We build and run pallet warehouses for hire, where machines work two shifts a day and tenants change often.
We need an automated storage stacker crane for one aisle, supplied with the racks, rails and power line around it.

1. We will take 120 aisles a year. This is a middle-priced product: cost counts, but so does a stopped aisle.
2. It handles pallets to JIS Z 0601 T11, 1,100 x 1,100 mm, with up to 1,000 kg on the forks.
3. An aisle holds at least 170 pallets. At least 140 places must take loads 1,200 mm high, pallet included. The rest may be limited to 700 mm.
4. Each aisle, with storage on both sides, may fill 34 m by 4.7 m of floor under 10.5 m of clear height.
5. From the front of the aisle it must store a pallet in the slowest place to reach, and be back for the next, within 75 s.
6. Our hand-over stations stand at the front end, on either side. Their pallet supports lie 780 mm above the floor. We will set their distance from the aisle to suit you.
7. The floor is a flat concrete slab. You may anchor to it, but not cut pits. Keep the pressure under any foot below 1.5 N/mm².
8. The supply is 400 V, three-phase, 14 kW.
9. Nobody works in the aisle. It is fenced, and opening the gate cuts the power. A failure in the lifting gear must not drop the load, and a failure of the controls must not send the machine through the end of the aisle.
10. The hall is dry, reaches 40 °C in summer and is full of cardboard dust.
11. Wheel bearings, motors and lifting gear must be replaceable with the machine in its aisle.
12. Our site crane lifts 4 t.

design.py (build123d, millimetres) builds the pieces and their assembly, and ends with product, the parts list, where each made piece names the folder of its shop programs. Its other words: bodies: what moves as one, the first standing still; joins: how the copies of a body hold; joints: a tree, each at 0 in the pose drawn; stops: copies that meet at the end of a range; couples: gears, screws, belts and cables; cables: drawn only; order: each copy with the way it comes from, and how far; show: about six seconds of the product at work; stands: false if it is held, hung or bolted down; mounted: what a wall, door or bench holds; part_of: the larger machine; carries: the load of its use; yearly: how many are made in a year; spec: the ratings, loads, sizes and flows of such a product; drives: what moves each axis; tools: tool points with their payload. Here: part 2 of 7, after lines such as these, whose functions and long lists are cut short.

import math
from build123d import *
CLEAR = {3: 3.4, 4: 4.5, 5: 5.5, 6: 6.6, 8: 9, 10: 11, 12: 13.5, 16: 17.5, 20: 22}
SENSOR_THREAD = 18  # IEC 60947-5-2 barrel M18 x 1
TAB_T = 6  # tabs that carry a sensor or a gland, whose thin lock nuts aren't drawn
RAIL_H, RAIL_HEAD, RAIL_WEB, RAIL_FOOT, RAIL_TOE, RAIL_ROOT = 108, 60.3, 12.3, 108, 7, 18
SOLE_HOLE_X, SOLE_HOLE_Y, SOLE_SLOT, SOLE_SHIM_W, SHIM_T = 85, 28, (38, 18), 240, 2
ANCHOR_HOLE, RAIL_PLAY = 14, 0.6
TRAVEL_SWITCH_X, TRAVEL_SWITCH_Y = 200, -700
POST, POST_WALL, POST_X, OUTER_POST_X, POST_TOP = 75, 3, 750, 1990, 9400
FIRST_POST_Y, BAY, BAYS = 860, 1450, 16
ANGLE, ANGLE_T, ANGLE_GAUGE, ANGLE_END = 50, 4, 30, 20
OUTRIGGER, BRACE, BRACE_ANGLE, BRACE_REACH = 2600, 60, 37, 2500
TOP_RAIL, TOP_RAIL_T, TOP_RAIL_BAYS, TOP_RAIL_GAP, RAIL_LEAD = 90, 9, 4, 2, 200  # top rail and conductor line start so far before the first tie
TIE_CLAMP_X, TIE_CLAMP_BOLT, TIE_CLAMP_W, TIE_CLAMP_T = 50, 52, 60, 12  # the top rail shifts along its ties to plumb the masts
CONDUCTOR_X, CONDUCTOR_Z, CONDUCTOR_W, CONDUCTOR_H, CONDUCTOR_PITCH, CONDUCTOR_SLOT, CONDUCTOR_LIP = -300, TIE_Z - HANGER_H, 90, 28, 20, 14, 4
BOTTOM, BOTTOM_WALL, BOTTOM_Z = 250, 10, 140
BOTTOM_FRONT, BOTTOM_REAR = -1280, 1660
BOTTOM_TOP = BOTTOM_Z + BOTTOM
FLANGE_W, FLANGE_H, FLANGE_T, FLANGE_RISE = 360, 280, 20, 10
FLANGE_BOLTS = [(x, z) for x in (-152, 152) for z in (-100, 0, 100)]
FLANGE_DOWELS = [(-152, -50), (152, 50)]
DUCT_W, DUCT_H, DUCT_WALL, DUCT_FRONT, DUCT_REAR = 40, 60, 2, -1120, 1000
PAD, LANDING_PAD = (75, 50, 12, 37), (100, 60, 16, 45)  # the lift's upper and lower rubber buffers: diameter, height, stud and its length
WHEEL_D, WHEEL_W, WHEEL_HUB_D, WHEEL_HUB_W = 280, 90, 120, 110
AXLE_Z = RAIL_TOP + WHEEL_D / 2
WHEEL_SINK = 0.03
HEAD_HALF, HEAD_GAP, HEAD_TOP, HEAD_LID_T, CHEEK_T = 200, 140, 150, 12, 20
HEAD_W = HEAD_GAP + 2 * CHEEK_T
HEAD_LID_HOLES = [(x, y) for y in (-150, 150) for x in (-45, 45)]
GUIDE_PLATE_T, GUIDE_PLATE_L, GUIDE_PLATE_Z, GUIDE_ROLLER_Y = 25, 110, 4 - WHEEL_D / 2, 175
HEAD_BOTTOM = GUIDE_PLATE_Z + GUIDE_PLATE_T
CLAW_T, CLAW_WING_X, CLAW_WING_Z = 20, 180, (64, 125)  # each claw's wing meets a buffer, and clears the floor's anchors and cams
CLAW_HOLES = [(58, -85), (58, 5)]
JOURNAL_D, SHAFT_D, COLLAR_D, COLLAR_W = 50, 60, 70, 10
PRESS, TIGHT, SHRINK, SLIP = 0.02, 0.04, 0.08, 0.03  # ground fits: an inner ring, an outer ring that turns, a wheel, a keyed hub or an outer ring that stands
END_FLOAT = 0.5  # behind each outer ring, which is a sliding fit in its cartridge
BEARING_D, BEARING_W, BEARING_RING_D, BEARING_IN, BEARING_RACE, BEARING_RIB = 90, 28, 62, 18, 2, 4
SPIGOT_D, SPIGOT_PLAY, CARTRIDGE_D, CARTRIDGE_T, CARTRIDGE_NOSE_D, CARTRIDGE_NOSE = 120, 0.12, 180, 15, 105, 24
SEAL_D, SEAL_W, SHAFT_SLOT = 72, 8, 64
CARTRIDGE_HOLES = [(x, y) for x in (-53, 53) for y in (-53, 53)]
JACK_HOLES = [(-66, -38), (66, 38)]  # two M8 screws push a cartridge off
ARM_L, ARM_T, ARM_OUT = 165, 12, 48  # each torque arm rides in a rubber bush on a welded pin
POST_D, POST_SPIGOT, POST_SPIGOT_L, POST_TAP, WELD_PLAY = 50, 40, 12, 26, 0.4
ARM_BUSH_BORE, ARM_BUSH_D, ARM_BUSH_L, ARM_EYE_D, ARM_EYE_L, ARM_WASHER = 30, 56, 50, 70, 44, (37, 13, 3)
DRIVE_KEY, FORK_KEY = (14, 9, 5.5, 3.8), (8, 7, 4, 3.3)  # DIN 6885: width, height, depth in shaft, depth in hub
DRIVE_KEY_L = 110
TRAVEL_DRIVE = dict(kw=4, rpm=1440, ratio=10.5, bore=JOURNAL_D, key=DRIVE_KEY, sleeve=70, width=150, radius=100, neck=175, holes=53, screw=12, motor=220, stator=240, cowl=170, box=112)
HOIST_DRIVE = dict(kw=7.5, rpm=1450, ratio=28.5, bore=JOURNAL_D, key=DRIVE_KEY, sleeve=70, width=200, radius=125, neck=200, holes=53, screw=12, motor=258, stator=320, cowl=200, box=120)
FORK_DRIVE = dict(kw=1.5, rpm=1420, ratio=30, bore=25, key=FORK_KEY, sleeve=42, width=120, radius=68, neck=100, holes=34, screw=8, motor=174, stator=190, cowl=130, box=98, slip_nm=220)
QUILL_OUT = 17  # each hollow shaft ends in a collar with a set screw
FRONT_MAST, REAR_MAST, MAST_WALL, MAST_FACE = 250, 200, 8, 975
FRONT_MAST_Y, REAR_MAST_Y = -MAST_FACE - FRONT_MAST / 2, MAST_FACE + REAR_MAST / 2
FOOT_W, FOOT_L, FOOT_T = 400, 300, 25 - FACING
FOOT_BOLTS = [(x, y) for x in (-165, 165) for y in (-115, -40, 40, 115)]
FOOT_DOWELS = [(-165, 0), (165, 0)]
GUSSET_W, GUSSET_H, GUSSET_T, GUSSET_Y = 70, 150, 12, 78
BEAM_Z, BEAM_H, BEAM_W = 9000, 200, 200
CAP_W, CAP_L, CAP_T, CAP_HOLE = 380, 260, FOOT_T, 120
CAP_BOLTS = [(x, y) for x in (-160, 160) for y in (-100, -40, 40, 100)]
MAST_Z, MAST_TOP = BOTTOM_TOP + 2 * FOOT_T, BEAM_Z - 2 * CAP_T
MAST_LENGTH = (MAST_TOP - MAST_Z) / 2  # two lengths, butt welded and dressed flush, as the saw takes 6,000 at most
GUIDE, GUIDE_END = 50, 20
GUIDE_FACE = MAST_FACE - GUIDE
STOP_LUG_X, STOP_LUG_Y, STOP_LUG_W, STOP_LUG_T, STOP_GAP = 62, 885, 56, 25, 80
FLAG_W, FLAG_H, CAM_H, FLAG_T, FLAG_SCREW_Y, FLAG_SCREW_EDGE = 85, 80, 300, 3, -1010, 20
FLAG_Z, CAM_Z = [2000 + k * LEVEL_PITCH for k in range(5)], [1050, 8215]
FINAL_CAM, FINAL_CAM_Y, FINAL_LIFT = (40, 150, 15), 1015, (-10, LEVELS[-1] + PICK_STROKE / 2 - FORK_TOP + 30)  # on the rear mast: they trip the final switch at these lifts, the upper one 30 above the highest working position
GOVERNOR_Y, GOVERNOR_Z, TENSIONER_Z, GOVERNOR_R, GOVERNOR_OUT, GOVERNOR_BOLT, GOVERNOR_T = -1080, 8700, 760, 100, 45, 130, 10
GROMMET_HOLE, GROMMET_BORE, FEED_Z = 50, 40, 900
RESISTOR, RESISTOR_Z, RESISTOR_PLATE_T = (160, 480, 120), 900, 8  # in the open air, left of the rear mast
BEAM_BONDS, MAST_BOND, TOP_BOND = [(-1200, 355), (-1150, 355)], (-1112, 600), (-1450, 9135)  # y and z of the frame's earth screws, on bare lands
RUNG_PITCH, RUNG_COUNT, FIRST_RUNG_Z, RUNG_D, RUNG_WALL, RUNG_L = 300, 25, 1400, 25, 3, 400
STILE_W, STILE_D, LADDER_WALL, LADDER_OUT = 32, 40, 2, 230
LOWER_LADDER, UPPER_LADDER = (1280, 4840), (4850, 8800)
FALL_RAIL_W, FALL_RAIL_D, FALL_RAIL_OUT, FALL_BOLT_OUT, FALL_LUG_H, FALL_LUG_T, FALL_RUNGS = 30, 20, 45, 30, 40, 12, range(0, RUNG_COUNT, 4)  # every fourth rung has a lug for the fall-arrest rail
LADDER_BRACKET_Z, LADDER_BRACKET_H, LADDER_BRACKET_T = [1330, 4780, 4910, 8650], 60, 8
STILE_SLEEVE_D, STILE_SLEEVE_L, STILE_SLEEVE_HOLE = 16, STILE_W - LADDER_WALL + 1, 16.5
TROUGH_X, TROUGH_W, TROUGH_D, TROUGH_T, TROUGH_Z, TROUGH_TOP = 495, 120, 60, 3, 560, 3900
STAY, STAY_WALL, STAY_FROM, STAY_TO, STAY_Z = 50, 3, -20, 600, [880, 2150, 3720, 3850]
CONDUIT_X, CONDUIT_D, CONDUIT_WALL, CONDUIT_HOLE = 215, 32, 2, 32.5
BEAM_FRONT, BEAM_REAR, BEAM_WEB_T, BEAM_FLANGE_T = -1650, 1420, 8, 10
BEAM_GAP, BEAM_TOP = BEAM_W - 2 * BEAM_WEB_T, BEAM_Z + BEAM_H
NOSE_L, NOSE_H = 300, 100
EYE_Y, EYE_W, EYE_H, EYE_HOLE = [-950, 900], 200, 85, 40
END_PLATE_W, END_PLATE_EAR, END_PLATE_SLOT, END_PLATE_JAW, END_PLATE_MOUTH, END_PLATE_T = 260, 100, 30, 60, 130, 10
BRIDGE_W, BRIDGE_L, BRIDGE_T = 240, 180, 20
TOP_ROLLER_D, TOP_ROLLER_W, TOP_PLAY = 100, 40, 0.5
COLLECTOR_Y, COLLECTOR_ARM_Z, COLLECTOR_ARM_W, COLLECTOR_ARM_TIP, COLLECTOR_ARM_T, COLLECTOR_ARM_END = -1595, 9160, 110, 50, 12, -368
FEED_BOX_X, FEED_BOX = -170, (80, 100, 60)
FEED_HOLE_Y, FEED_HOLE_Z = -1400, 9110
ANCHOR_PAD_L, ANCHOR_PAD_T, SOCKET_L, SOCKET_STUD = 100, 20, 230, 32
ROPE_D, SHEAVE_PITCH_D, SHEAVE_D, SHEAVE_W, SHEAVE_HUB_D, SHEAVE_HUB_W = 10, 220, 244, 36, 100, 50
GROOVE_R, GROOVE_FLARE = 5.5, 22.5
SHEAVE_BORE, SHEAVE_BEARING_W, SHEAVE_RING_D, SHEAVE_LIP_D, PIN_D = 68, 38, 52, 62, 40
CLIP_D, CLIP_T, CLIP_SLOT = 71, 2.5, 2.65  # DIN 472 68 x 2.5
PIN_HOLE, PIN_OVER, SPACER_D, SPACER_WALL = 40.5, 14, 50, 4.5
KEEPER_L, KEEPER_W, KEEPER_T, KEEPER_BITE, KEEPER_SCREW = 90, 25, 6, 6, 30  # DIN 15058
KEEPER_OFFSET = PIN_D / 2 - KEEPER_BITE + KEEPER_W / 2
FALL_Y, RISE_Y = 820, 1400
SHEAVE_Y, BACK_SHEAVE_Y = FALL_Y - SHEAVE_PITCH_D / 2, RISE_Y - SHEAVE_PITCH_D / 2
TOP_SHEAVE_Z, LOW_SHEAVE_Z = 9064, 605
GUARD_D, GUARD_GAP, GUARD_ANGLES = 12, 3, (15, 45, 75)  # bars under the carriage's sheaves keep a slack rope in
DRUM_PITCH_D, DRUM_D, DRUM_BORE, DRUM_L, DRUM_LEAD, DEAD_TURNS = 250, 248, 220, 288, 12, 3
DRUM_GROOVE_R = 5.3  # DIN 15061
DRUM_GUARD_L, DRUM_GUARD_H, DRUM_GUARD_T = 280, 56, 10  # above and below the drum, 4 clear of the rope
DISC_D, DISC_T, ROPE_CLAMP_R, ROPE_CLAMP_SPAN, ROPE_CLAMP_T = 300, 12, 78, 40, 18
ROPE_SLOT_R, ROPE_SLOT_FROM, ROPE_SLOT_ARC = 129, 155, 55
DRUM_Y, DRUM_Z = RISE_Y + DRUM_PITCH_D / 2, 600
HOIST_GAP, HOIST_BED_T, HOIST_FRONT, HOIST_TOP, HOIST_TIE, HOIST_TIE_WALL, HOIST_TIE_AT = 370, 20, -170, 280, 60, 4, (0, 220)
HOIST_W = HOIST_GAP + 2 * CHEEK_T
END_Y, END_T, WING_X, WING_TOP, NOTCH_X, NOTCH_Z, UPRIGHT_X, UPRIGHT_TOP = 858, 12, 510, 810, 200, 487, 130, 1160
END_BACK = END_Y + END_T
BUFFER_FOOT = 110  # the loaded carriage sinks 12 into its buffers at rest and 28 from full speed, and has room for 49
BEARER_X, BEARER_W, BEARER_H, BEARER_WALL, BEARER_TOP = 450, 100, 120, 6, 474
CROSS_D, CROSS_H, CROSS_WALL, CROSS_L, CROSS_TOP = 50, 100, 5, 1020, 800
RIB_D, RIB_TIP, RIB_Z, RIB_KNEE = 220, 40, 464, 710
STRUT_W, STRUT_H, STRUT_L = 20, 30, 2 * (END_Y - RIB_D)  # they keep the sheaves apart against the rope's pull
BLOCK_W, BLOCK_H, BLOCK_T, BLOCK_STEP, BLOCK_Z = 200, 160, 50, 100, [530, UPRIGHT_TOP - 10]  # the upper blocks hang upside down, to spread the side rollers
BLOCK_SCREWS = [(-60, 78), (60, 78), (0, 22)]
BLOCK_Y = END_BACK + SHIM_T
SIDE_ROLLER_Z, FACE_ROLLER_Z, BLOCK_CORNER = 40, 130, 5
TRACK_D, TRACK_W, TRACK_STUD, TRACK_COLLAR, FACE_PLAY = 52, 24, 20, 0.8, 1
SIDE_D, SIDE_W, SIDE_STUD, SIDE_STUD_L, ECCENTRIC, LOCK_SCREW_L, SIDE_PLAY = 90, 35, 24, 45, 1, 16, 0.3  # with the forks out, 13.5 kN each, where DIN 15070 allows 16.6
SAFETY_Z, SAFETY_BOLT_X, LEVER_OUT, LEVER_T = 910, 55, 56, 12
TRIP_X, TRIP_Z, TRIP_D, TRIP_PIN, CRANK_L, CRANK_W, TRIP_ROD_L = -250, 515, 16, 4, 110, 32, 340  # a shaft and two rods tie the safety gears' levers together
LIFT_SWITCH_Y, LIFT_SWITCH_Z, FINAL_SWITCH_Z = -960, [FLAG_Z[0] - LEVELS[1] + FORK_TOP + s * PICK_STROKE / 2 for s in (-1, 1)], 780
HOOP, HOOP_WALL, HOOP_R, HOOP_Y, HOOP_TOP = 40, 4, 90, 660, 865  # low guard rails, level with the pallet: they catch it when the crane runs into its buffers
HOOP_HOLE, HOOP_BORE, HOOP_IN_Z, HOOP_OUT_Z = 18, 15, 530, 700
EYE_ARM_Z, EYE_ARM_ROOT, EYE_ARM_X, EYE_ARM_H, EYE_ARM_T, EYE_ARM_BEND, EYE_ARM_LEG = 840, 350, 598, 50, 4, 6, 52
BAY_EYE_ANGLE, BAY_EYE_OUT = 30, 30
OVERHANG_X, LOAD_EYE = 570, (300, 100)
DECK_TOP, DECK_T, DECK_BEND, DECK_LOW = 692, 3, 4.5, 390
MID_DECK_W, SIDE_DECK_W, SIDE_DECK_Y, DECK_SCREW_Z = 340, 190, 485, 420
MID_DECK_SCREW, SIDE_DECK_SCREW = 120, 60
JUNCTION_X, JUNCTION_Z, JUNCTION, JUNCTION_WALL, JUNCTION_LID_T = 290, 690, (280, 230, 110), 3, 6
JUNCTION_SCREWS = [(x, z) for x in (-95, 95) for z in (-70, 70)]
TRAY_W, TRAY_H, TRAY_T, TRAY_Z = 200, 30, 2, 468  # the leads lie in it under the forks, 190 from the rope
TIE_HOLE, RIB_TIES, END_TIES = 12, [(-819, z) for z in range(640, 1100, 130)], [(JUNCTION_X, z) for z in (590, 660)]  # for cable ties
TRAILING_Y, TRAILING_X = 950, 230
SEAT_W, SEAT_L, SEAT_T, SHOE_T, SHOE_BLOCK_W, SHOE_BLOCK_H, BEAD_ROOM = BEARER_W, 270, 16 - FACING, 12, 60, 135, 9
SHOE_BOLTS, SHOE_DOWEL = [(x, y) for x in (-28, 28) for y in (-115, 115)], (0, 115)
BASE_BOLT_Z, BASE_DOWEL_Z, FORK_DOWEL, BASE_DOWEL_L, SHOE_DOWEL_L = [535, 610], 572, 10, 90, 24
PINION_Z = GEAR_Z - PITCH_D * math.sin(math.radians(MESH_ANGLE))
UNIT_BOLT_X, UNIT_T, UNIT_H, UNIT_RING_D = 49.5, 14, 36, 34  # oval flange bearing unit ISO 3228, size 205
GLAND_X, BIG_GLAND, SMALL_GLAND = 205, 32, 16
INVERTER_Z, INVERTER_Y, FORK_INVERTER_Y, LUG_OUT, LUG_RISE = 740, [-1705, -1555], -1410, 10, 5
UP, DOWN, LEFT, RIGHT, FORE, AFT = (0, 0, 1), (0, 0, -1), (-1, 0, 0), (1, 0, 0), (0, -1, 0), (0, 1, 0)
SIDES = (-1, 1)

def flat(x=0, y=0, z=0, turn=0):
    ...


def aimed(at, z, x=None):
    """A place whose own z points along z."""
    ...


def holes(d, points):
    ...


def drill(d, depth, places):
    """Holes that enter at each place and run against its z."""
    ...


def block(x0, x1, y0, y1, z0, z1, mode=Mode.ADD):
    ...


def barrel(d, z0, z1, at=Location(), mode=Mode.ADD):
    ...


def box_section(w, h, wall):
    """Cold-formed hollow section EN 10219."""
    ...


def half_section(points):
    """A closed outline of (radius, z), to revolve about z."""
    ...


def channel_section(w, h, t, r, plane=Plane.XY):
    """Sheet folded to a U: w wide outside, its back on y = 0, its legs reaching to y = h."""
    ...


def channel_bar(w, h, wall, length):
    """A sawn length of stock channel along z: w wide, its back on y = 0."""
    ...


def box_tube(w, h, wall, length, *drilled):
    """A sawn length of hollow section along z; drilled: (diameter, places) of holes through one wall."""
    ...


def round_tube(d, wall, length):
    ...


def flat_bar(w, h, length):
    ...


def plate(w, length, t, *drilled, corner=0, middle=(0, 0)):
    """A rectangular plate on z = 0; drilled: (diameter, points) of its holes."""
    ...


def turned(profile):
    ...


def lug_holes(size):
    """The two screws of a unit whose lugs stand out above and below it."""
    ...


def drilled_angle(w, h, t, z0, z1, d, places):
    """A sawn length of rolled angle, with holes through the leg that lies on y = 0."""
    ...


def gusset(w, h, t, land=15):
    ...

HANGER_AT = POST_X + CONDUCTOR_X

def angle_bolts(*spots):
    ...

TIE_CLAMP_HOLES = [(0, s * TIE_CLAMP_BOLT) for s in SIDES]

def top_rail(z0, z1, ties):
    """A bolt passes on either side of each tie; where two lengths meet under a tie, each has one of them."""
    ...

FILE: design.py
def make_top_rail():
    return top_rail(TOP_RAIL_GAP / 2, TOP_RAIL_BAYS * BAY - TOP_RAIL_GAP / 2, range(0, TOP_RAIL_BAYS * BAY + 1, 2 * BAY))


def make_top_rail_lead():
    return top_rail(-RAIL_LEAD, OUTRIGGER - TOP_RAIL_GAP / 2, (0, OUTRIGGER))


def make_top_rail_end():
    return top_rail(TOP_RAIL_GAP / 2, OUTRIGGER + RAIL_LEAD, (0, OUTRIGGER))


def make_tie_clamp():
    return plate(TIE_CLAMP_W, 2 * TIE_CLAMP_BOLT + 36, TIE_CLAMP_T, (12, TIE_CLAMP_HOLES), corner=8)


def make_hanger_arm():
    """It carries the conductor line halfway along an outrigger."""
    return drilled_angle(ANGLE, ANGLE, ANGLE_T, POST / 2 - HANGER_AT, ANGLE_END, CLEAR[8], angle_bolts(0))


# ======================================================================== bottom frame and wheel heads

LIFT_PAD_Y = END_Y + END_T / 2


def make_bottom_beam():
    pads = [aimed((0, BOTTOM / 2, BOTTOM_REAR - s * LIFT_PAD_Y), AFT) for s in SIDES]
    bonds = [aimed((BOTTOM / 2, z - BOTTOM_Z - BOTTOM / 2, BOTTOM_REAR - y), RIGHT) for y, z in BEAM_BONDS]
    return box_tube(BOTTOM, BOTTOM, BOTTOM_WALL, BOTTOM_REAR - BOTTOM_FRONT, (LANDING_PAD[2], pads), (6, bonds))


def make_beam_flange():
    return plate(FLANGE_W, FLANGE_H, FLANGE_T, (16, FLANGE_BOLTS), (12, FLANGE_DOWELS), (CAP_HOLE, [(0, 0)]), corner=10)


def make_head_flange():
    return plate(FLANGE_W, FLANGE_H, FLANGE_T, (CLEAR[16], FLANGE_BOLTS), (12, FLANGE_DOWELS), corner=10)


def make_mast_seat(stock=0):
    return plate(FOOT_W, FOOT_L, FOOT_T + stock, (20, FOOT_BOLTS), (16, FOOT_DOWELS), corner=15)


def make_cable_duct():
    return box_tube(DUCT_W, DUCT_H, DUCT_WALL, DUCT_REAR - DUCT_FRONT)


def sensor_tab(out, w=40):
    """A tab that is welded on by its edge y = 0, with a sensor's thread at y = out."""
    return plate(w, out + 20, TAB_T, (SENSOR_THREAD, [(0, out)]), middle=(0, out / 2 + 10))


def make_travel_switch_tab():
    return sensor_tab(TRAVEL_SWITCH_X - BOTTOM / 2, 100)


def cartridge_seat(slot_turn, arm_at, bore=SPIGOT_D):
    """Cuts a cheek's sketch for a cartridge: its seat, the slot that lets the shaft in, its screws, and the torque post's hole."""
    Circle(bore / 2, mode=Mode.SUBTRACT)
    with Locations(Rot(0, 0, slot_turn)):
        Rectangle(2 * HEAD_HALF, SHAFT_SLOT, align=(Align.MIN, Align.CENTER), mode=Mode.SUBTRACT)
    holes(12, CARTRIDGE_HOLES)
    holes(POST_SPIGOT + WELD_PLAY, [arm_at])


def make_wheel_cheek(bore=SPIGOT_D):
    with BuildPart() as cheek:
        with BuildSketch():
            with Locations((0, HEAD_BOTTOM)):
                Rectangle(2 * HEAD_HALF, HEAD_TOP - HEAD_BOTTOM, align=(Align.CENTER, Align.MIN))
            cartridge_seat(-90, (ARM_L, 0), bore)
        extrude(amount=CHEEK_T)
    return cheek.part


def make_head_lid():
    return plate(HEAD_W, 2 * HEAD_HALF + CHEEK_T, HEAD_LID_T, (10, HEAD_LID_HOLES), middle=(0, CHEEK_T / 2))


def make_strike_plate():
    return plate(HEAD_W, HEAD_TOP - HEAD_BOTTOM, CHEEK_T, (16, [(s * x, z) for s in SIDES for x, z in CLAW_HOLES]), middle=(0, (HEAD_TOP + HEAD_BOTTOM) / 2))


GUIDE_ROLLERS = [(s * (RAIL_HEAD / 2 + RAIL_PLAY + TRACK_D / 2), GUIDE_ROLLER_Y) for s in SIDES]


def make_guide_plate():
    with BuildPart() as part:
        with BuildSketch():
            with Locations((0, HEAD_HALF + CHEEK_T)):
                Rectangle(HEAD_W + 20, GUIDE_PLATE_L, align=(Align.CENTER, Align.MAX))
            RectangleRounded(WHEEL_W + 8, WHEEL_D + 4, 12, mode=Mode.SUBTRACT)  # the wheel comes up through here
            holes(TRACK_STUD, GUIDE_ROLLERS)
        extrude(amount=GUIDE_PLATE_T)
    return part.part


def make_claw():
    """Hooks under the rail's head, 5 clear of it; its wing strikes an end buffer."""
    hook, side, top = -WHEEL_D / 2 - 36, RAIL_HEAD / 2 + 6, CLAW_HOLES[-1][1] + 28
    low, high = (z - AXLE_Z for z in CLAW_WING_Z)
    with BuildPart() as claw:
        with BuildSketch() as outline:
            Polygon((14, hook - 34), (HEAD_W / 2 - 34, hook - 34), (HEAD_W / 2 - 20, low), (CLAW_WING_X, low), (CLAW_WING_X, high), (HEAD_W / 2, top), (side, top), (side, hook), (14, hook), align=None)
            fillet(outline.vertices(), 3)
            holes(CLEAR[16], CLAW_HOLES)
        extrude(amount=CLAW_T)
    return claw.part


WHEEL_PROFILE = [(r, s * z) for s in (1, -1) for r, z in [(SHAFT_D / 2, WHEEL_HUB_W / 2 - 1), (SHAFT_D / 2 + 1, WHEEL_HUB_W / 2), (WHEEL_HUB_D / 2, WHEEL_HUB_W / 2),
                                                          (WHEEL_HUB_D / 2 + 10, WHEEL_W / 2), (WHEEL_D / 2 - 3, WHEEL_W / 2), (WHEEL_D / 2 + WHEEL_SINK, WHEEL_W / 2 - 3)][::s]]


def make_wheel():
    return turned(WHEEL_PROFILE)


def stepped(*steps, edge=1):
    """The profile of a shaft from steps (diameter, from, to), with a lead-in on each end and shoulder."""
    points = [(0, steps[0][1])]
    for k, (d, z0, z1) in enumerate(steps):
        rises, falls = k == 0 or d > steps[k - 1][0] + 2 * edge, k == len(steps) - 1 or d > steps[k + 1][0] + 2 * edge
        points += [(d / 2 - edge, z0), (d / 2, z0 + edge)] if rises else [(d / 2, z0)]
        points += [(d / 2, z1 - edge), (d / 2 - edge, z1)] if falls else [(d / 2, z1)]
    return points + [(0, steps[-1][2])]


def shaft_profile(width, drive, *middle):
    """A shaft for two cartridges whose cheeks are width apart outside; with a drive, it runs on through that gearmotor."""
    shoulder, journal = width / 2 - BEARING_IN, JOURNAL_D + PRESS
    short = shoulder + BEARING_W + 3
    if not drive:
        return stepped((journal, -short, -shoulder), *middle, (journal, shoulder, short))
    sealed, end = width / 2 + CARTRIDGE_NOSE + 2, width / 2 + ARM_OUT + ARM_T + drive["width"] + QUILL_OUT
    return stepped((journal, -short, -shoulder), *middle, (journal, shoulder, sealed), (JOURNAL_D - SLIP, sealed, end))


def wheel_shaft_profile(drive):
    shoulder, hub = HEAD_W / 2 - BEARING_IN, WHEEL_HUB_W / 2
    return shaft_profile(HEAD_W, drive, (SHAFT_D, -shoulder, -hub - COLLAR_W), (COLLAR_D, -hub - COLLAR_W, -hub), (SHAFT_D + SHRINK, -hub, shoulder))


IDLER_SHAFT_PROFILE, DRIVE_SHAFT_PROFILE = wheel_shaft_profile(None), wheel_shaft_profile(TRAVEL_DRIVE)
DRUM_SHAFT_PROFILE = shaft_profile(HOIST_W, HOIST_DRIVE, (SHAFT_D, BEARING_IN - HOIST_W / 2, HOIST_W / 2 - BEARING_IN))
DRIVE_KEYWAYS = [(HEAD_W / 2 + ARM_OUT + ARM_T + TRAVEL_DRIVE["width"] / 2, DRIVE_KEY_L)]
DRUM_KEYWAYS = [(HOIST_W / 2 + ARM_OUT + ARM_T + HOIST_DRIVE["width"] / 2, DRIVE_KEY_L)]


def keyed_shaft(profile, d, key, keyways):
    """keyways: (middle, length) along z, open toward +x."""
    with BuildPart() as shaft:
        revolve(half_section(profile), Axis.Z)
        with BuildSketch(Plane.YZ.offset(d / 2 - key[2])):
            for z, length in keyways:
                with Locations((0, z)):
                    SlotOverall(length, key[0], rotation=90)
        extrude(amount=key[1], mode=Mode.SUBTRACT)
    return shaft.part


def make_idler_shaft():
    return turned(IDLER_SHAFT_PROFILE)


def make_drive_shaft():
    return keyed_shaft(DRIVE_SHAFT_PROFILE, JOURNAL_D, DRIVE_KEY, DRIVE_KEYWAYS)


SPIGOT_R, SEAT_R, SEAT_FLOOR = (SPIGOT_D - SPIGOT_PLAY) / 2, (BEARING_D + SLIP) / 2, BEARING_W - BEARING_IN + END_FLOAT
CARTRIDGE_PROFILE = [(SEAL_D / 2, CARTRIDGE_NOSE - 1), (SEAL_D / 2 + 1, CARTRIDGE_NOSE), (CARTRIDGE_NOSE_D / 2 - 2, CARTRIDGE_NOSE), (CARTRIDGE_NOSE_D / 2, CARTRIDGE_NOSE - 2), (CARTRIDGE_NOSE_D / 2, CARTRIDGE_T),
                     (CARTRIDGE_D / 2 - 1, CARTRIDGE_T), (CARTRIDGE_D / 2, CARTRIDGE_T - 1), (CARTRIDGE_D / 2, 0), (SPIGOT_R, 0), (SPIGOT_R, 1 - CHEEK_T), (SPIGOT_R - 1, -CHEEK_T),
                     (SEAT_R + 1, -CHEEK_T), (SEAT_R, 1 - CHEEK_T), (SEAT_R, SEAT_FLOOR), (SEAL_D / 2, SEAT_FLOOR)]


def make_bearing_cartridge():
    with BuildPart() as cartridge:
        revolve(half_section(CARTRIDGE_PROFILE), Axis.Z)
        drill(CLEAR[12], CARTRIDGE_T, [flat(x, y, CARTRIDGE_T) for x, y in CARTRIDGE_HOLES])
        drill(8, CARTRIDGE_T, [flat(x, y, CARTRIDGE_T) for x, y in JACK_HOLES])
    return cartridge.part


def sleeve_profile(d, bore, z0, z1, edge=1):
    return [(bore / 2, z1 - edge), (bore / 2 + edge, z1), (d / 2 - edge, z1), (d / 2, z1 - edge), (d / 2, z0 + edge), (d / 2 - edge, z0), (bore / 2 + edge, z0), (bore / 2, z0 + edge)]


POST_SHOULDER = ARM_OUT + (ARM_T - ARM_BUSH_L) / 2
POST_END = POST_SHOULDER + ARM_BUSH_L - 0.5  # the washer clamps the bush's sleeve
TORQUE_POST_PROFILE = stepped((POST_SPIGOT, -POST_SPIGOT_L, 0), (POST_D, 0, POST_SHOULDER), (ARM_BUSH_BORE - 0.1, POST_SHOULDER, POST_END))
ARM_EYE_PROFILE = sleeve_profile(ARM_EYE_D, ARM_BUSH_D, -ARM_EYE_L / 2, ARM_EYE_L / 2)


def make_torque_post():
    with BuildPart() as post:
        revolve(half_section(TORQUE_POST_PROFILE), Axis.Z)
        drill(12, POST_TAP, [flat(z=POST_END)])
        drill(10.3, POST_TAP + 5, [flat(z=POST_END)])
    return post.part


def make_arm_eye():
    return turned(ARM_EYE_PROFILE)


def face_holes(drive):
    return [(sx * drive["holes"], sy * drive["holes"]) for sx in SIDES for sy in SIDES]


def torque_arm(drive):
    boss, tip = 1.9 * drive["holes"], ARM_EYE_D / 2 + 12
    lean = math.asin((boss - tip) / ARM_L)
    with BuildPart() as arm:
        with BuildSketch():
            with BuildLine():
                a, b = (boss * math.sin(lean), boss * math.cos(lean)), (ARM_L + tip * math.sin(lean), tip * math.cos(lean))
                ThreePointArc(a, (-boss, 0), (a[0], -a[1]))
                Line((a[0], -a[1]), (b[0], -b[1]))
                ThreePointArc((b[0], -b[1]), (ARM_L + tip, 0), b)
                Line(b, a)
            make_face()
            holes(drive["sleeve"] + 10, [(0, 0)])
            holes(CLEAR[drive["screw"]], face_holes(drive))
            holes(ARM_EYE_D + WELD_PLAY, [(ARM_L, 0)])
        extrude(amount=ARM_T)
    return arm.part


def make_torque_arm():
    return torque_arm(TRAVEL_DRIVE)


def make_fork_torque_arm():
    return torque_arm(FORK_DRIVE)


# ======================================================================== hoist

HOIST_REAR, HOIST_BOTTOM = BOTTOM_REAR - 15 - DRUM_Y, BOTTOM_TOP + HOIST_BED_T - DRUM_Z


def make_hoist_bed():
    return plate(HOIST_W + 30, HOIST_REAR - HOIST_FRONT, HOIST_BED_T, corner=10, middle=(0, (HOIST_REAR + HOIST_FRONT) / 2))


def make_hoist_cheek(bore=SPIGOT_D):
    with BuildPart() as cheek:
        with BuildSketch() as outline:
            Polygon((HOIST_FRONT, HOIST_BOTTOM), (HOIST_REAR, HOIST_BOTTOM), (HOIST_REAR, HOIST_TOP), (HOIST_FRONT + 80, HOIST_TOP), (HOIST_FRONT, 0), align=None)
            fillet(outline.vertices().group_by(Axis.Y)[-1], 30)
            cartridge_seat(0, (0, ARM_L), bore)
        extrude(amount=CHEEK_T)
    return cheek.part


def make_hoist_tie():
    return box_tube(HOIST_TIE, HOIST_TIE, HOIST_TIE_WALL, HOIST_GAP)


def make_drum_guard():
    return plate(DRUM_GUARD_L, DRUM_GUARD_H, DRUM_GUARD_T)


DRUM_GROOVE_CENTRE = (DRUM_PITCH_D - ROPE_D) / 2 + DRUM_GROOVE_R


def make_drum_shell():
    """A round, right-hand rope groove runs from end to end."""
    top, root = DRUM_D / 2 + 0.3, DRUM_GROOVE_CENTRE - DRUM_GROOVE_R
    mouth = math.sqrt(DRUM_GROOVE_R ** 2 - (DRUM_GROOVE_CENTRE - top) ** 2)
    with BuildSketch(Plane.XZ) as groove:
        with BuildLine():
            ThreePointArc((top, -mouth), (root, 0), (top, mouth))
            Line((top, mouth), (top, -mouth))
        make_face()
    turn = sweep(groove.sketch, Helix(DRUM_LEAD, DRUM_LEAD, root), is_frenet=True)
    turns = math.ceil((DRUM_L / 2 + mouth) / DRUM_LEAD)
    with BuildPart() as shell:
        barrel(DRUM_D, -DRUM_L / 2, DRUM_L / 2, Rot(0, 0, 90))
        barrel(DRUM_BORE, -DRUM_L / 2, DRUM_L / 2, mode=Mode.SUBTRACT)
        for start in (0, 1):
            add([Pos(0, 0, k * DRUM_LEAD) * turn for k in range(start - turns, turns, 2)], mode=Mode.SUBTRACT, clean=False)
    return shell.part


ROPE_CLAMP_HOLES = [(0, -ROPE_CLAMP_R + s * ROPE_CLAMP_SPAN / 2) for s in SIDES]


def make_drum_flange():
    with BuildPart() as disc:
        with BuildSketch():
            Circle(DISC_D / 2)
            holes(SHAFT_D + WELD_PLAY, [(0, 0)])
            holes(10, ROPE_CLAMP_HOLES)
            SlotArc(CenterArc((0, 0), ROPE_SLOT_R, ROPE_SLOT_FROM, ROPE_SLOT_ARC), 16, mode=Mode.SUBTRACT)  # the rope's end leads out here
        extrude(amount=DISC_T)
    return disc.part


def make_drum_shaft():
    return keyed_shaft(DRUM_SHAFT_PROFILE, JOURNAL_D, DRIVE_KEY, DRUM_KEYWAYS)


SHEAVE_SEAT_R = (SHEAVE_BORE - TIGHT) / 2
SHEAVE_PROFILE = [(SHEAVE_SEAT_R, SHEAVE_HUB_W / 2 - 1), (SHEAVE_SEAT_R + 1, SHEAVE_HUB_W / 2),
                  *[(r, s * z) for s in (1, -1) for r, z in [(SHEAVE_HUB_D / 2, SHEAVE_HUB_W / 2), (SHEAVE_HUB_D / 2 + 7, SHEAVE_W / 2), (SHEAVE_D / 2 - 2, SHEAVE_W / 2), (SHEAVE_D / 2, SHEAVE_W / 2 - 2)][::s]],
                  (SHEAVE_LIP_D / 2, -SHEAVE_HUB_W / 2), (SHEAVE_LIP_D / 2, -SHEAVE_BEARING_W / 2), (SHEAVE_SEAT_R, -SHEAVE_BEARING_W / 2)]
GROOVE_CENTRE = (SHEAVE_PITCH_D - ROPE_D) / 2 + GROOVE_R


def make_sheave():
    flare = math.radians(GROOVE_FLARE)
    r, z = GROOVE_CENTRE - GROOVE_R * math.sin(flare), GROOVE_R * math.cos(flare)
    mouth = z + (SHEAVE_D / 2 - r) * math.tan(flare)
    with BuildPart() as sheave:
        with BuildSketch(Plane.XZ):
            Polygon(*SHEAVE_PROFILE, align=None)
            with BuildLine():
                ThreePointArc((r, -z), (GROOVE_CENTRE - GROOVE_R, 0), (r, z))
                Polyline((r, z), (SHEAVE_D / 2, mouth), (SHEAVE_D / 2, -mouth), (r, -z))
            make_face(mode=Mode.SUBTRACT)
        revolve(axis=Axis.Z)
        barrel(CLIP_D, SHEAVE_BEARING_W / 2, SHEAVE_BEARING_W / 2 + CLIP_SLOT, mode=Mode.SUBTRACT)
    return sheave.part


SHEAVE_PIN_PROFILE = stepped((PIN_D - SLIP, -BEAM_W / 2 - 3, BEAM_W / 2 + PIN_OVER))
KEEPER_SLOT = (BEAM_W / 2 - 0.4, BEAM_W / 2 + KEEPER_T + 0.4, PIN_D / 2 - KEEPER_BITE - 0.5)  # from, to, floor


def make_sheave_pin():
    with BuildPart() as pin:
        revolve(half_section(SHEAVE_PIN_PROFILE), Axis.Z)
        block(-PIN_D, PIN_D, KEEPER_SLOT[2], PIN_D, *KEEPER_SLOT[:2], Mode.SUBTRACT)
    return pin.part


SPACER_L = (BEAM_GAP - SHEAVE_BEARING_W) / 2 - 0.6


def make_sheave_spacer():
    return round_tube(SPACER_D, SPACER_WALL, SPACER_L)


def keeper_holes(y, z, way=1):
    return [(y + s * KEEPER_SCREW, z + way * KEEPER_OFFSET) for s in SIDES]


def make_keeper():
    return plate(KEEPER_L, KEEPER_W, KEEPER_T, (CLEAR[8], keeper_holes(0, 0)), corner=4, middle=(0, KEEPER_OFFSET))


def make_rope_guard():
    with BuildPart() as bar:
        barrel(GUARD_D, -BEAM_GAP / 2, BEAM_GAP / 2)
    return bar.part


# ======================================================================== masts and ladder

def flag_screws(h):
    return [s * (h / 2 - FLAG_SCREW_EDGE) for s in SIDES]


FLAG_SCREW_Z = [z + dz for heights, h in ((FLAG_Z, FLAG_H), (CAM_Z, CAM_H)) for z in heights for dz in flag_screws(h)]
GOVERNOR_BOLT_Z = [z + s * GOVERNOR_BOLT for z in (TENSIONER_Z, GOVERNOR_Z) for s in SIDES]
GOVERNOR_LEAD_Z = GOVERNOR_Z + 200


def front_mast(z0):
    """The length of the front mast that starts at height z0."""
    def on(heights, way, x, y):
        return [aimed((x, y, z - z0), way) for z in heights if z0 < z < z0 + MAST_LENGTH]
    half = FRONT_MAST / 2
    drilled = [(6, on(FLAG_SCREW_Z, RIGHT, half, FLAG_SCREW_Y - FRONT_MAST_Y) + on(MAST_BOND[1:], RIGHT, half, MAST_BOND[0] - FRONT_MAST_Y)),
               (8, on(GOVERNOR_BOLT_Z, LEFT, -half, GOVERNOR_Y - FRONT_MAST_Y)),
               (GROMMET_HOLE, on([FEED_Z], FORE, 0, -half) + on([GOVERNOR_LEAD_Z], LEFT, -half, 0))]
    return box_tube(FRONT_MAST, FRONT_MAST, MAST_WALL, MAST_LENGTH, *drilled)


def make_lower_front_mast():
    return front_mast(MAST_Z)


def make_upper_front_mast():
    return front_mast(MAST_Z + MAST_LENGTH)


def make_rear_mast():
    return box_tube(REAR_MAST, REAR_MAST, MAST_WALL, MAST_LENGTH)


def make_guide_rail():
    return flat_bar(GUIDE, GUIDE, MAST_LENGTH - GUIDE_END)


def make_resistor_plate():
    return plate(RESISTOR[0], RESISTOR[1] + 5 * LUG_OUT, RESISTOR_PLATE_T, (5, lug_holes(RESISTOR)), corner=8)


def make_mast_foot(stock=0):
    """Its faced side is its top; it is welded on upside down."""
    return plate(FOOT_W, FOOT_L, FOOT_T + stock, (CLEAR[20], FOOT_BOLTS), (16, FOOT_DOWELS), (CAP_HOLE, [(0, 0)]), corner=15)


def make_mast_gusset():
    return gusset(GUSSET_W, GUSSET_H, GUSSET_T)


def make_mast_cap(stock=0):
    return plate(CAP_W, CAP_L, CAP_T + stock, (CLEAR[20], CAP_BOLTS), (CAP_HOLE, [(0, 0)]), corner=15)


def make_stop_lug():
    out = MAST_FACE - STOP_LUG_Y
    return plate(STOP_LUG_W, out + 35, STOP_LUG_T, (PAD[2], [(0, 0)]), middle=(0, (35 - out) / 2))


def flag(h):
    return plate(FLAG_W, h, FLAG_T, (CLEAR[6], [(0, z) for z in flag_screws(h)]), corner=5, middle=(FLAG_W / 2 - 15, 0))


def make_level_flag():
    return flag(FLAG_H)


def make_limit_cam():
    return flag(CAM_H)


def make_final_cam():
    return plate(*FINAL_CAM, corner=5)


def stile(z0, z1):
    outer, inner = ([aimed((s * STILE_W / 2, 0, z - z0), (s, 0, 0)) for z in LADDER_BRACKET_Z if z0 < z < z1] for s in SIDES)
    return box_tube(STILE_W, STILE_D, LADDER_WALL, z1 - z0, (CLEAR[10], outer), (STILE_SLEEVE_HOLE, inner))


def make_stile_sleeve():
    """The nut bears through it on the stile's outer wall, and can't crush the tube."""
    return round_tube(STILE_SLEEVE_D, (STILE_SLEEVE_D - CLEAR[10]) / 2, STILE_SLEEVE_L)


def make_lower_stile():
    return stile(*LOWER_LADDER)


def make_upper_stile():
    return stile(*UPPER_LADDER)


def make_rung():
    return round_tube(RUNG_D, RUNG_WALL, RUNG_L)


def make_fall_lug():
    """Its rung passes through it and is welded to it; the fall-arrest rail is bolted to its front end."""
    back, front = STILE_D / 2, FALL_RAIL_OUT - 2
    return plate(back + front, FALL_LUG_H, FALL_LUG_T, (RUNG_D + WELD_PLAY, [(0, 0)]), (10, [(-FALL_BOLT_OUT, 0)]), corner=8, middle=((back - front) / 2, 0))


LADDER_BRACKET_W = RUNG_L + 2 * (STILE_W + LADDER_BRACKET_T) + 1
LADDER_BRACKET_BEND = 1.5 * LADDER_BRACKET_T


def make_ladder_bracket():
    with BuildPart() as bracket:
        extrude(channel_section(LADDER_BRACKET_W, LADDER_OUT + 25, LADDER_BRACKET_T, LADDER_BRACKET_BEND), LADDER_BRACKET_H / 2, both=True)
        drill(CLEAR[10], LADDER_BRACKET_W, [aimed((LADDER_BRACKET_W / 2, LADDER_OUT, 0), RIGHT)])
    return bracket.part


def make_trough_stay():
    return box_tube(STAY, STAY, STAY_WALL, STAY_TO - STAY_FROM, (CONDUIT_HOLE, [aimed((0, s * STAY / 2, CONDUIT_X - STAY_FROM), (0, s, 0)) for s in SIDES]))


def make_cable_trough():
    return channel_bar(TROUGH_W, TROUGH_D, TROUGH_T, TROUGH_TOP - TROUGH_Z)


def make_trough_lid():
    """Its gland bears the weight of the trailing cable's loop."""
    return plate(TROUGH_W, TROUGH_D, TAB_T, (BIG_GLAND, [(0, 0)]), corner=TROUGH_T)


def make_conduit():
    return round_tube(CONDUIT_D, CONDUIT_WALL, TROUGH_TOP - TROUGH_Z)


# ======================================================================== top beam

TOP_SHEAVES_Y = [-SHEAVE_Y, BACK_SHEAVE_Y]
SHEAVE_OPENING = SHEAVE_D / 2 + 28
FRONT_SOFFIT, MAIN_SOFFIT = (BEAM_FRONT + NOSE_L, -SHEAVE_Y - SHEAVE_OPENING), (SHEAVE_OPENING - SHEAVE_Y, BACK_SHEAVE_Y - SHEAVE_OPENING)
LOAD_LEAD_AT, FEED_DROP, LOAD_DROP = (60, FALL_Y - 110), (-8, FRONT_MAST_Y), (30, FRONT_MAST_Y + 32)


def beam_web(feed_hole):
    with BuildPart() as web:
        with BuildSketch():
            Polygon((BEAM_FRONT + NOSE_L, 0), (BEAM_REAR, 0), (BEAM_REAR, BEAM_H), (BEAM_FRONT, BEAM_H), (BEAM_FRONT, BEAM_H - NOSE_H), align=None)
            with Locations(*[(y, BEAM_H) for y in EYE_Y]):
                Trapezoid(EYE_W, EYE_H, 60, align=(Align.CENTER, Align.MIN))  # lifting eyes
            holes(EYE_HOLE, [(y, BEAM_H + EYE_HOLE) for y in EYE_Y])
            for y in TOP_SHEAVES_Y:
                holes(PIN_HOLE, [(y, TOP_SHEAVE_Z - BEAM_Z)])
                if not feed_hole:
                    holes(8, keeper_holes(y, TOP_SHEAVE_Z - BEAM_Z))
            if feed_hole:
                holes(GROMMET_HOLE, [(FEED_HOLE_Y, FEED_HOLE_Z - BEAM_Z)])
                holes(6, [(TOP_BOND[0], TOP_BOND[1] - BEAM_Z)])
        extrude(amount=BEAM_WEB_T)
    return web.part


def make_left_beam_web():
    return beam_web(True)


def make_right_beam_web():
    return beam_web(False)


def beam_flange(y0, y1, *drilled):
    return plate(BEAM_GAP, y1 - y0, BEAM_FLANGE_T, *drilled, middle=(0, (y0 + y1) / 2))


def make_beam_deck():
    return beam_flange(BEAM_FRONT, BEAM_REAR)


def make_front_soffit():
    """The cables in the front mast hang from its two glands."""
    return beam_flange(*FRONT_SOFFIT, (BIG_GLAND, [FEED_DROP]), (SMALL_GLAND, [LOAD_DROP]))


def make_main_soffit():
    return beam_flange(*MAIN_SOFFIT, (CLEAR[20], [(0, FALL_Y)]), (SMALL_GLAND, [LOAD_LEAD_AT]))


def make_anchor_pad():
    return plate(BEAM_GAP - 24, ANCHOR_PAD_L, ANCHOR_PAD_T, (16, [(0, 0)]), corner=10)


def make_beam_end_plate():
    """Its two ears catch the top rail if a roller fails."""
    half = [(BEAM_W / 2, -NOSE_H), (END_PLATE_W / 2, -20), (END_PLATE_W / 2, END_PLATE_EAR), (END_PLATE_MOUTH / 2, END_PLATE_EAR), (END_PLATE_SLOT / 2, END_PLATE_JAW), (END_PLATE_SLOT / 2, BRIDGE_T)]
    with BuildPart() as end:
        with BuildSketch() as outline:
            Polygon(*half, *[(-x, z) for x, z in half[::-1]], align=None)
            fillet(outline.vertices().filter_by_position(Axis.Y, 0, END_PLATE_EAR), 10)
        extrude(amount=END_PLATE_T)
    return end.part


TOP_ROLLERS = [(s * (TOP_RAIL_T / 2 + TOP_PLAY + TOP_ROLLER_D / 2), 0) for s in SIDES]


def make_roller_bridge():
    return plate(BRIDGE_W, BRIDGE_L, BRIDGE_T, (TRACK_STUD, TOP_ROLLERS), corner=10)


COLLECTOR_HOLES = [(CONDUCTOR_X + s * 50, 0) for s in SIDES]
FEED_BOX_HOLES = [(FEED_BOX_X + s * (FEED_BOX[0] / 2 + 12), 0) for s in SIDES]

def make_collector_arm():
    """A short bracket that tapers from the beam's nose."""
    half = [(-BEAM_W / 2, COLLECTOR_ARM_W / 2), (FEED_BOX_X - FEED_BOX[0] / 2, COLLECTOR_ARM_W / 2), (COLLECTOR_ARM_END, COLLECTOR_ARM_TIP / 2)]
    with BuildPart() as arm:
        with BuildSketch() as outline:
            Polygon(*half, *[(x, -y) for x, y in half[::-1]], align=None)
            fillet(outline.vertices().group_by(Axis.X)[0], 10)
            holes(8, COLLECTOR_HOLES + FEED_BOX_HOLES)
        extrude(amount=COLLECTOR_ARM_T)
    return arm.part


# ======================================================================== carriage

def make_carriage_end():
    low = BEARER_TOP - BEARER_H - 10
    half = [(NOTCH_X, NOTCH_Z), (NOTCH_X + 120, low), (WING_X, low), (WING_X, WING_TOP), (UPRIGHT_X, WING_TOP), (UPRIGHT_X, UPRIGHT_TOP)]
    with BuildPart() as end:
        with BuildSketch() as outline:
            Polygon(*half, *[(-x, z) for x, z in half[::-1]], align=None)
            fillet([v for v in outline.vertices() if abs(v.X) < NOTCH_X + 1 and v.Y < UPRIGHT_TOP], 40)
            fillet([v for v in outline.vertices() if abs(v.X) == WING_X or v.Y == UPRIGHT_TOP], 8)
            holes(CLEAR[12], [(x, z0 - s * z) for z0, s in zip(BLOCK_Z, SIDES) for x, z in BLOCK_SCREWS])
            holes(CLEAR[16], [(s * SAFETY_BOLT_X, SAFETY_Z) for s in SIDES])
            holes(5, [(x - JUNCTION_X, JUNCTION_Z + z) for x, z in JUNCTION_SCREWS])
            holes(TRIP_D + 1, [(s * TRIP_X, TRIP_Z) for s in SIDES])
            holes(TIE_HOLE, END_TIES)
        extrude(amount=END_T)
    return end.part


def make_buffer_foot():
    return plate(BUFFER_FOOT, BUFFER_FOOT, END_T, corner=15)


def make_carriage_rib():
    with BuildPart() as rib:
        with BuildSketch() as outline:
            Polygon((-END_Y, RIB_Z), (RIB_D - END_Y, RIB_Z), (RIB_D - END_Y, RIB_KNEE), (RIB_TIP - END_Y, UPRIGHT_TOP - 20), (-END_Y, UPRIGHT_TOP - 20), align=None)
            fillet(outline.vertices().group_by(Axis.X)[-1].sort_by(Axis.Y)[-1], 30)
            holes(PIN_HOLE, [(-SHEAVE_Y, LOW_SHEAVE_Z)])
            holes(8, keeper_holes(-SHEAVE_Y, LOW_SHEAVE_Z, -1))
            holes(TIE_HOLE, RIB_TIES)
        extrude(amount=BEAM_WEB_T)
    return rib.part


def make_carriage_strut():
    return flat_bar(STRUT_W, STRUT_H, STRUT_L)


def make_carriage_cross():
    return box_tube(CROSS_D, CROSS_H, CROSS_WALL, CROSS_L)


DECK_SCREW_Y = [y + s * off for y, off in ((0, MID_DECK_SCREW), (-SIDE_DECK_Y, SIDE_DECK_SCREW), (SIDE_DECK_Y, SIDE_DECK_SCREW)) for s in SIDES]


def make_bearer():
    places = [aimed((BEARER_W / 2, DECK_SCREW_Z - BEARER_TOP + BEARER_H / 2, END_Y + y), RIGHT) for y in DECK_SCREW_Y]
    return box_tube(BEARER_W, BEARER_H, BEARER_WALL, 2 * END_Y, (6, places))


def make_fork_seat(stock=0):
    return plate(SEAT_W, SEAT_L, SEAT_T + stock, (12, SHOE_BOLTS), (FORK_DOWEL, [SHOE_DOWEL]), corner=8)


def make_cable_tray():
    return channel_bar(TRAY_W, TRAY_H, TRAY_T, 2 * END_Y)


BLOCK_SEAT = TRACK_W / 2 + TRACK_COLLAR
SIDE_ROLLERS = [(s * (GUIDE / 2 + SIDE_PLAY + SIDE_D / 2), SIDE_ROLLER_Z) for s in SIDES]
SIDE_ROLLER_LOCKS = [aimed((s * BLOCK_W / 2, SIDE_ROLLER_Z, BLOCK_T / 2), (s, 0, 0)) for s in SIDES]
LOCK_WALL = (BLOCK_W - SIDE_STUD) / 2 - SIDE_ROLLERS[1][0]
FACE_ROLLER = aimed((BLOCK_SEAT, FACE_ROLLER_Z, GUIDE_FACE - BLOCK_Y - FACE_PLAY - TRACK_D / 2), LEFT)


def block_outline():
    with BuildSketch() as outline:
        Polygon((-BLOCK_W / 2, 0), (BLOCK_W / 2, 0), (BLOCK_W / 2, BLOCK_H), (BLOCK_SEAT, BLOCK_H), (BLOCK_SEAT, BLOCK_STEP - BLOCK_CORNER), (-BLOCK_W / 2, BLOCK_STEP - BLOCK_CORNER), align=None)
        fillet([v for v in outline.vertices() if abs(v.X - BLOCK_SEAT) < 1e-6 and v.Y < BLOCK_H], BLOCK_CORNER)
    return outline.sketch


def make_block_shim():
    # It sets the face roller's play, and slides over the loosened bolts; a pack of thin shims is drawn as one
    with BuildPart() as shim:
        with BuildSketch():
            add(block_outline())
            for x, z in BLOCK_SCREWS:
                with Locations((x, 0)):
                    SlotCenterToCenter(2 * z, CLEAR[12], rotation=90, mode=Mode.SUBTRACT)
        extrude(amount=SHIM_T)
    return shim.part


def make_roller_block():
    with BuildPart() as part:
        with BuildSketch():
            add(block_outline())
            holes(SIDE_STUD, SIDE_ROLLERS)
            holes(12, BLOCK_SCREWS)
        extrude(amount=BLOCK_T)
        drill(TRACK_STUD, BLOCK_W, [FACE_ROLLER])
        drill(8, LOCK_WALL + SIDE_STUD / 2, SIDE_ROLLER_LOCKS)
    return part.part


TRIP_END = END_BACK + LEVER_OUT
TRIP_SLEEVE = (24, 3.5, LEVER_OUT - LEVER_T - 1)  # diameter, wall, length


def make_trip_shaft():
    with BuildPart() as shaft:
        barrel(TRIP_D, -TRIP_END - 4, TRIP_END + 4)
        drill(TRIP_PIN, TRIP_D, [aimed((0, TRIP_D / 2, s * (TRIP_END - LEVER_T / 2)), AFT) for s in SIDES])
    return shaft.part


def make_trip_sleeve():
    return round_tube(*TRIP_SLEEVE)


CRANK_BORE, CRANK_PIN = TRIP_D + 0.1, aimed((0, CRANK_W / 2, LEVER_T / 2), AFT)


def make_trip_crank():
    with BuildPart() as crank:
        with BuildSketch():
            with Locations((CRANK_L / 2 - 2, 0)):
                RectangleRounded(CRANK_L + CRANK_W + 4, CRANK_W, 10)
            holes(CRANK_BORE, [(0, 0)])
            holes(10, [(CRANK_L, 0)])
        extrude(amount=LEVER_T)
        drill(TRIP_PIN, CRANK_W, [CRANK_PIN])
    return crank.part


def switch_plate(y, heights):
    """Welded by its edge to a cross tube, with a sensor's thread at y at each height."""
    y0, y1 = sorted((math.copysign(END_BACK + CROSS_D, y), y + math.copysign(22, y)))
    z0, z1 = CROSS_TOP - CROSS_H + 2 * CROSS_WALL, heights[-1] + 25
    return plate(y1 - y0, z1 - z0, TAB_T, (SENSOR_THREAD, [(y, z) for z in heights]), middle=((y0 + y1) / 2, (z0 + z1) / 2))


def make_lift_switch_plate():
    return switch_plate(LIFT_SWITCH_Y, LIFT_SWITCH_Z)


def make_final_switch_plate():
    return switch_plate(FINAL_CAM_Y, [FINAL_SWITCH_Z])


def make_trailing_tab():
    out = TRAILING_Y - END_BACK - CROSS_D
    return plate(70, out + 32, TAB_T, (BIG_GLAND, [(0, 0)]), middle=(0, 16 - out / 2))


HOOP_RISE = HOOP_TOP - BEARER_TOP
HOOP_HOLES = [aimed((2 * BEARER_X, HOOP / 2, HOOP_IN_Z - BEARER_TOP), AFT), *[aimed((BEARER_X + s * (BEARER_X + HOOP / 2), 0, HOOP_OUT_Z - BEARER_TOP), (s, 0, 0)) for s in SIDES]]


def make_sensor_hoop():
    with BuildPart() as hoop:
        with BuildLine(Plane.XZ) as path:
            FilletPolyline((0, 0), (0, HOOP_RISE), (2 * BEARER_X, HOOP_RISE), (2 * BEARER_X, 0), radius=HOOP_R)
        sweep(box_section(HOOP, HOOP, HOOP_WALL), path.line)
        drill(HOOP_HOLE, HOOP_WALL, HOOP_HOLES)
    return hoop.part


EYE_LEG = flat(EYE_ARM_X, turn=BAY_EYE_ANGLE)
EYES = [aimed((OVERHANG_X, EYE_ARM_T, 0), AFT), EYE_LEG * aimed((BAY_EYE_OUT, EYE_ARM_T, 0), AFT)]


def make_photocell_arm():
    """One photocell looks along the load's side; the other, on the bent leg, aslant into the place that the forks serve."""
    t = EYE_ARM_T
    knees = [(EYE_ARM_X, 0), (EYE_ARM_X - t * math.tan(math.radians(BAY_EYE_ANGLE / 2)), t)]
    tip = [tuple((EYE_LEG * Pos(EYE_ARM_LEG, y)).position)[:2] for y in (0, t)]
    with BuildPart() as arm:
        with BuildSketch() as section:
            Polygon((EYE_ARM_ROOT, 0), knees[0], *tip, knees[1], (EYE_ARM_ROOT, t), align=None)
            for knee, radius in zip(knees, (EYE_ARM_BEND + t, EYE_ARM_BEND)):
                fillet(section.vertices().sort_by_distance((*knee, 0))[0], radius)
        extrude(amount=EYE_ARM_H / 2, both=True)
        drill(SENSOR_THREAD, t, EYES)
    return arm.part


def make_reflector_arm():
    return plate(EYE_ARM_X - EYE_ARM_ROOT, EYE_ARM_H, EYE_ARM_T, (5, [(OVERHANG_X, 0)]), middle=((EYE_ARM_X + EYE_ARM_ROOT) / 2, 0))


DECK_W = 2 * (BEARER_X + BEARER_W / 2 + DECK_T)


def deck(width, screw, *photocell):
    with BuildPart() as part:
        extrude(channel_section(DECK_W, DECK_TOP - DECK_LOW, DECK_T, DECK_BEND), width / 2, both=True)
        drill(CLEAR[6], DECK_W, [aimed((DECK_W / 2, DECK_TOP - DECK_SCREW_Z, s * screw), RIGHT) for s in SIDES])
        for x, y in photocell:
            drill(SENSOR_THREAD, DECK_T, [aimed((x, 0, y), FORE)])
    return part.part


def make_middle_deck():
    return deck(MID_DECK_W, MID_DECK_SCREW, LOAD_EYE)


def make_side_deck():
    return deck(SIDE_DECK_W, SIDE_DECK_SCREW)


# ======================================================================== forks

UNIT_HOLES, BASE_DOWELS = [(s * UNIT_BOLT_X, PINION_Z) for s in SIDES], [(s * BEARER_X, BASE_DOWEL_Z) for s in SIDES]
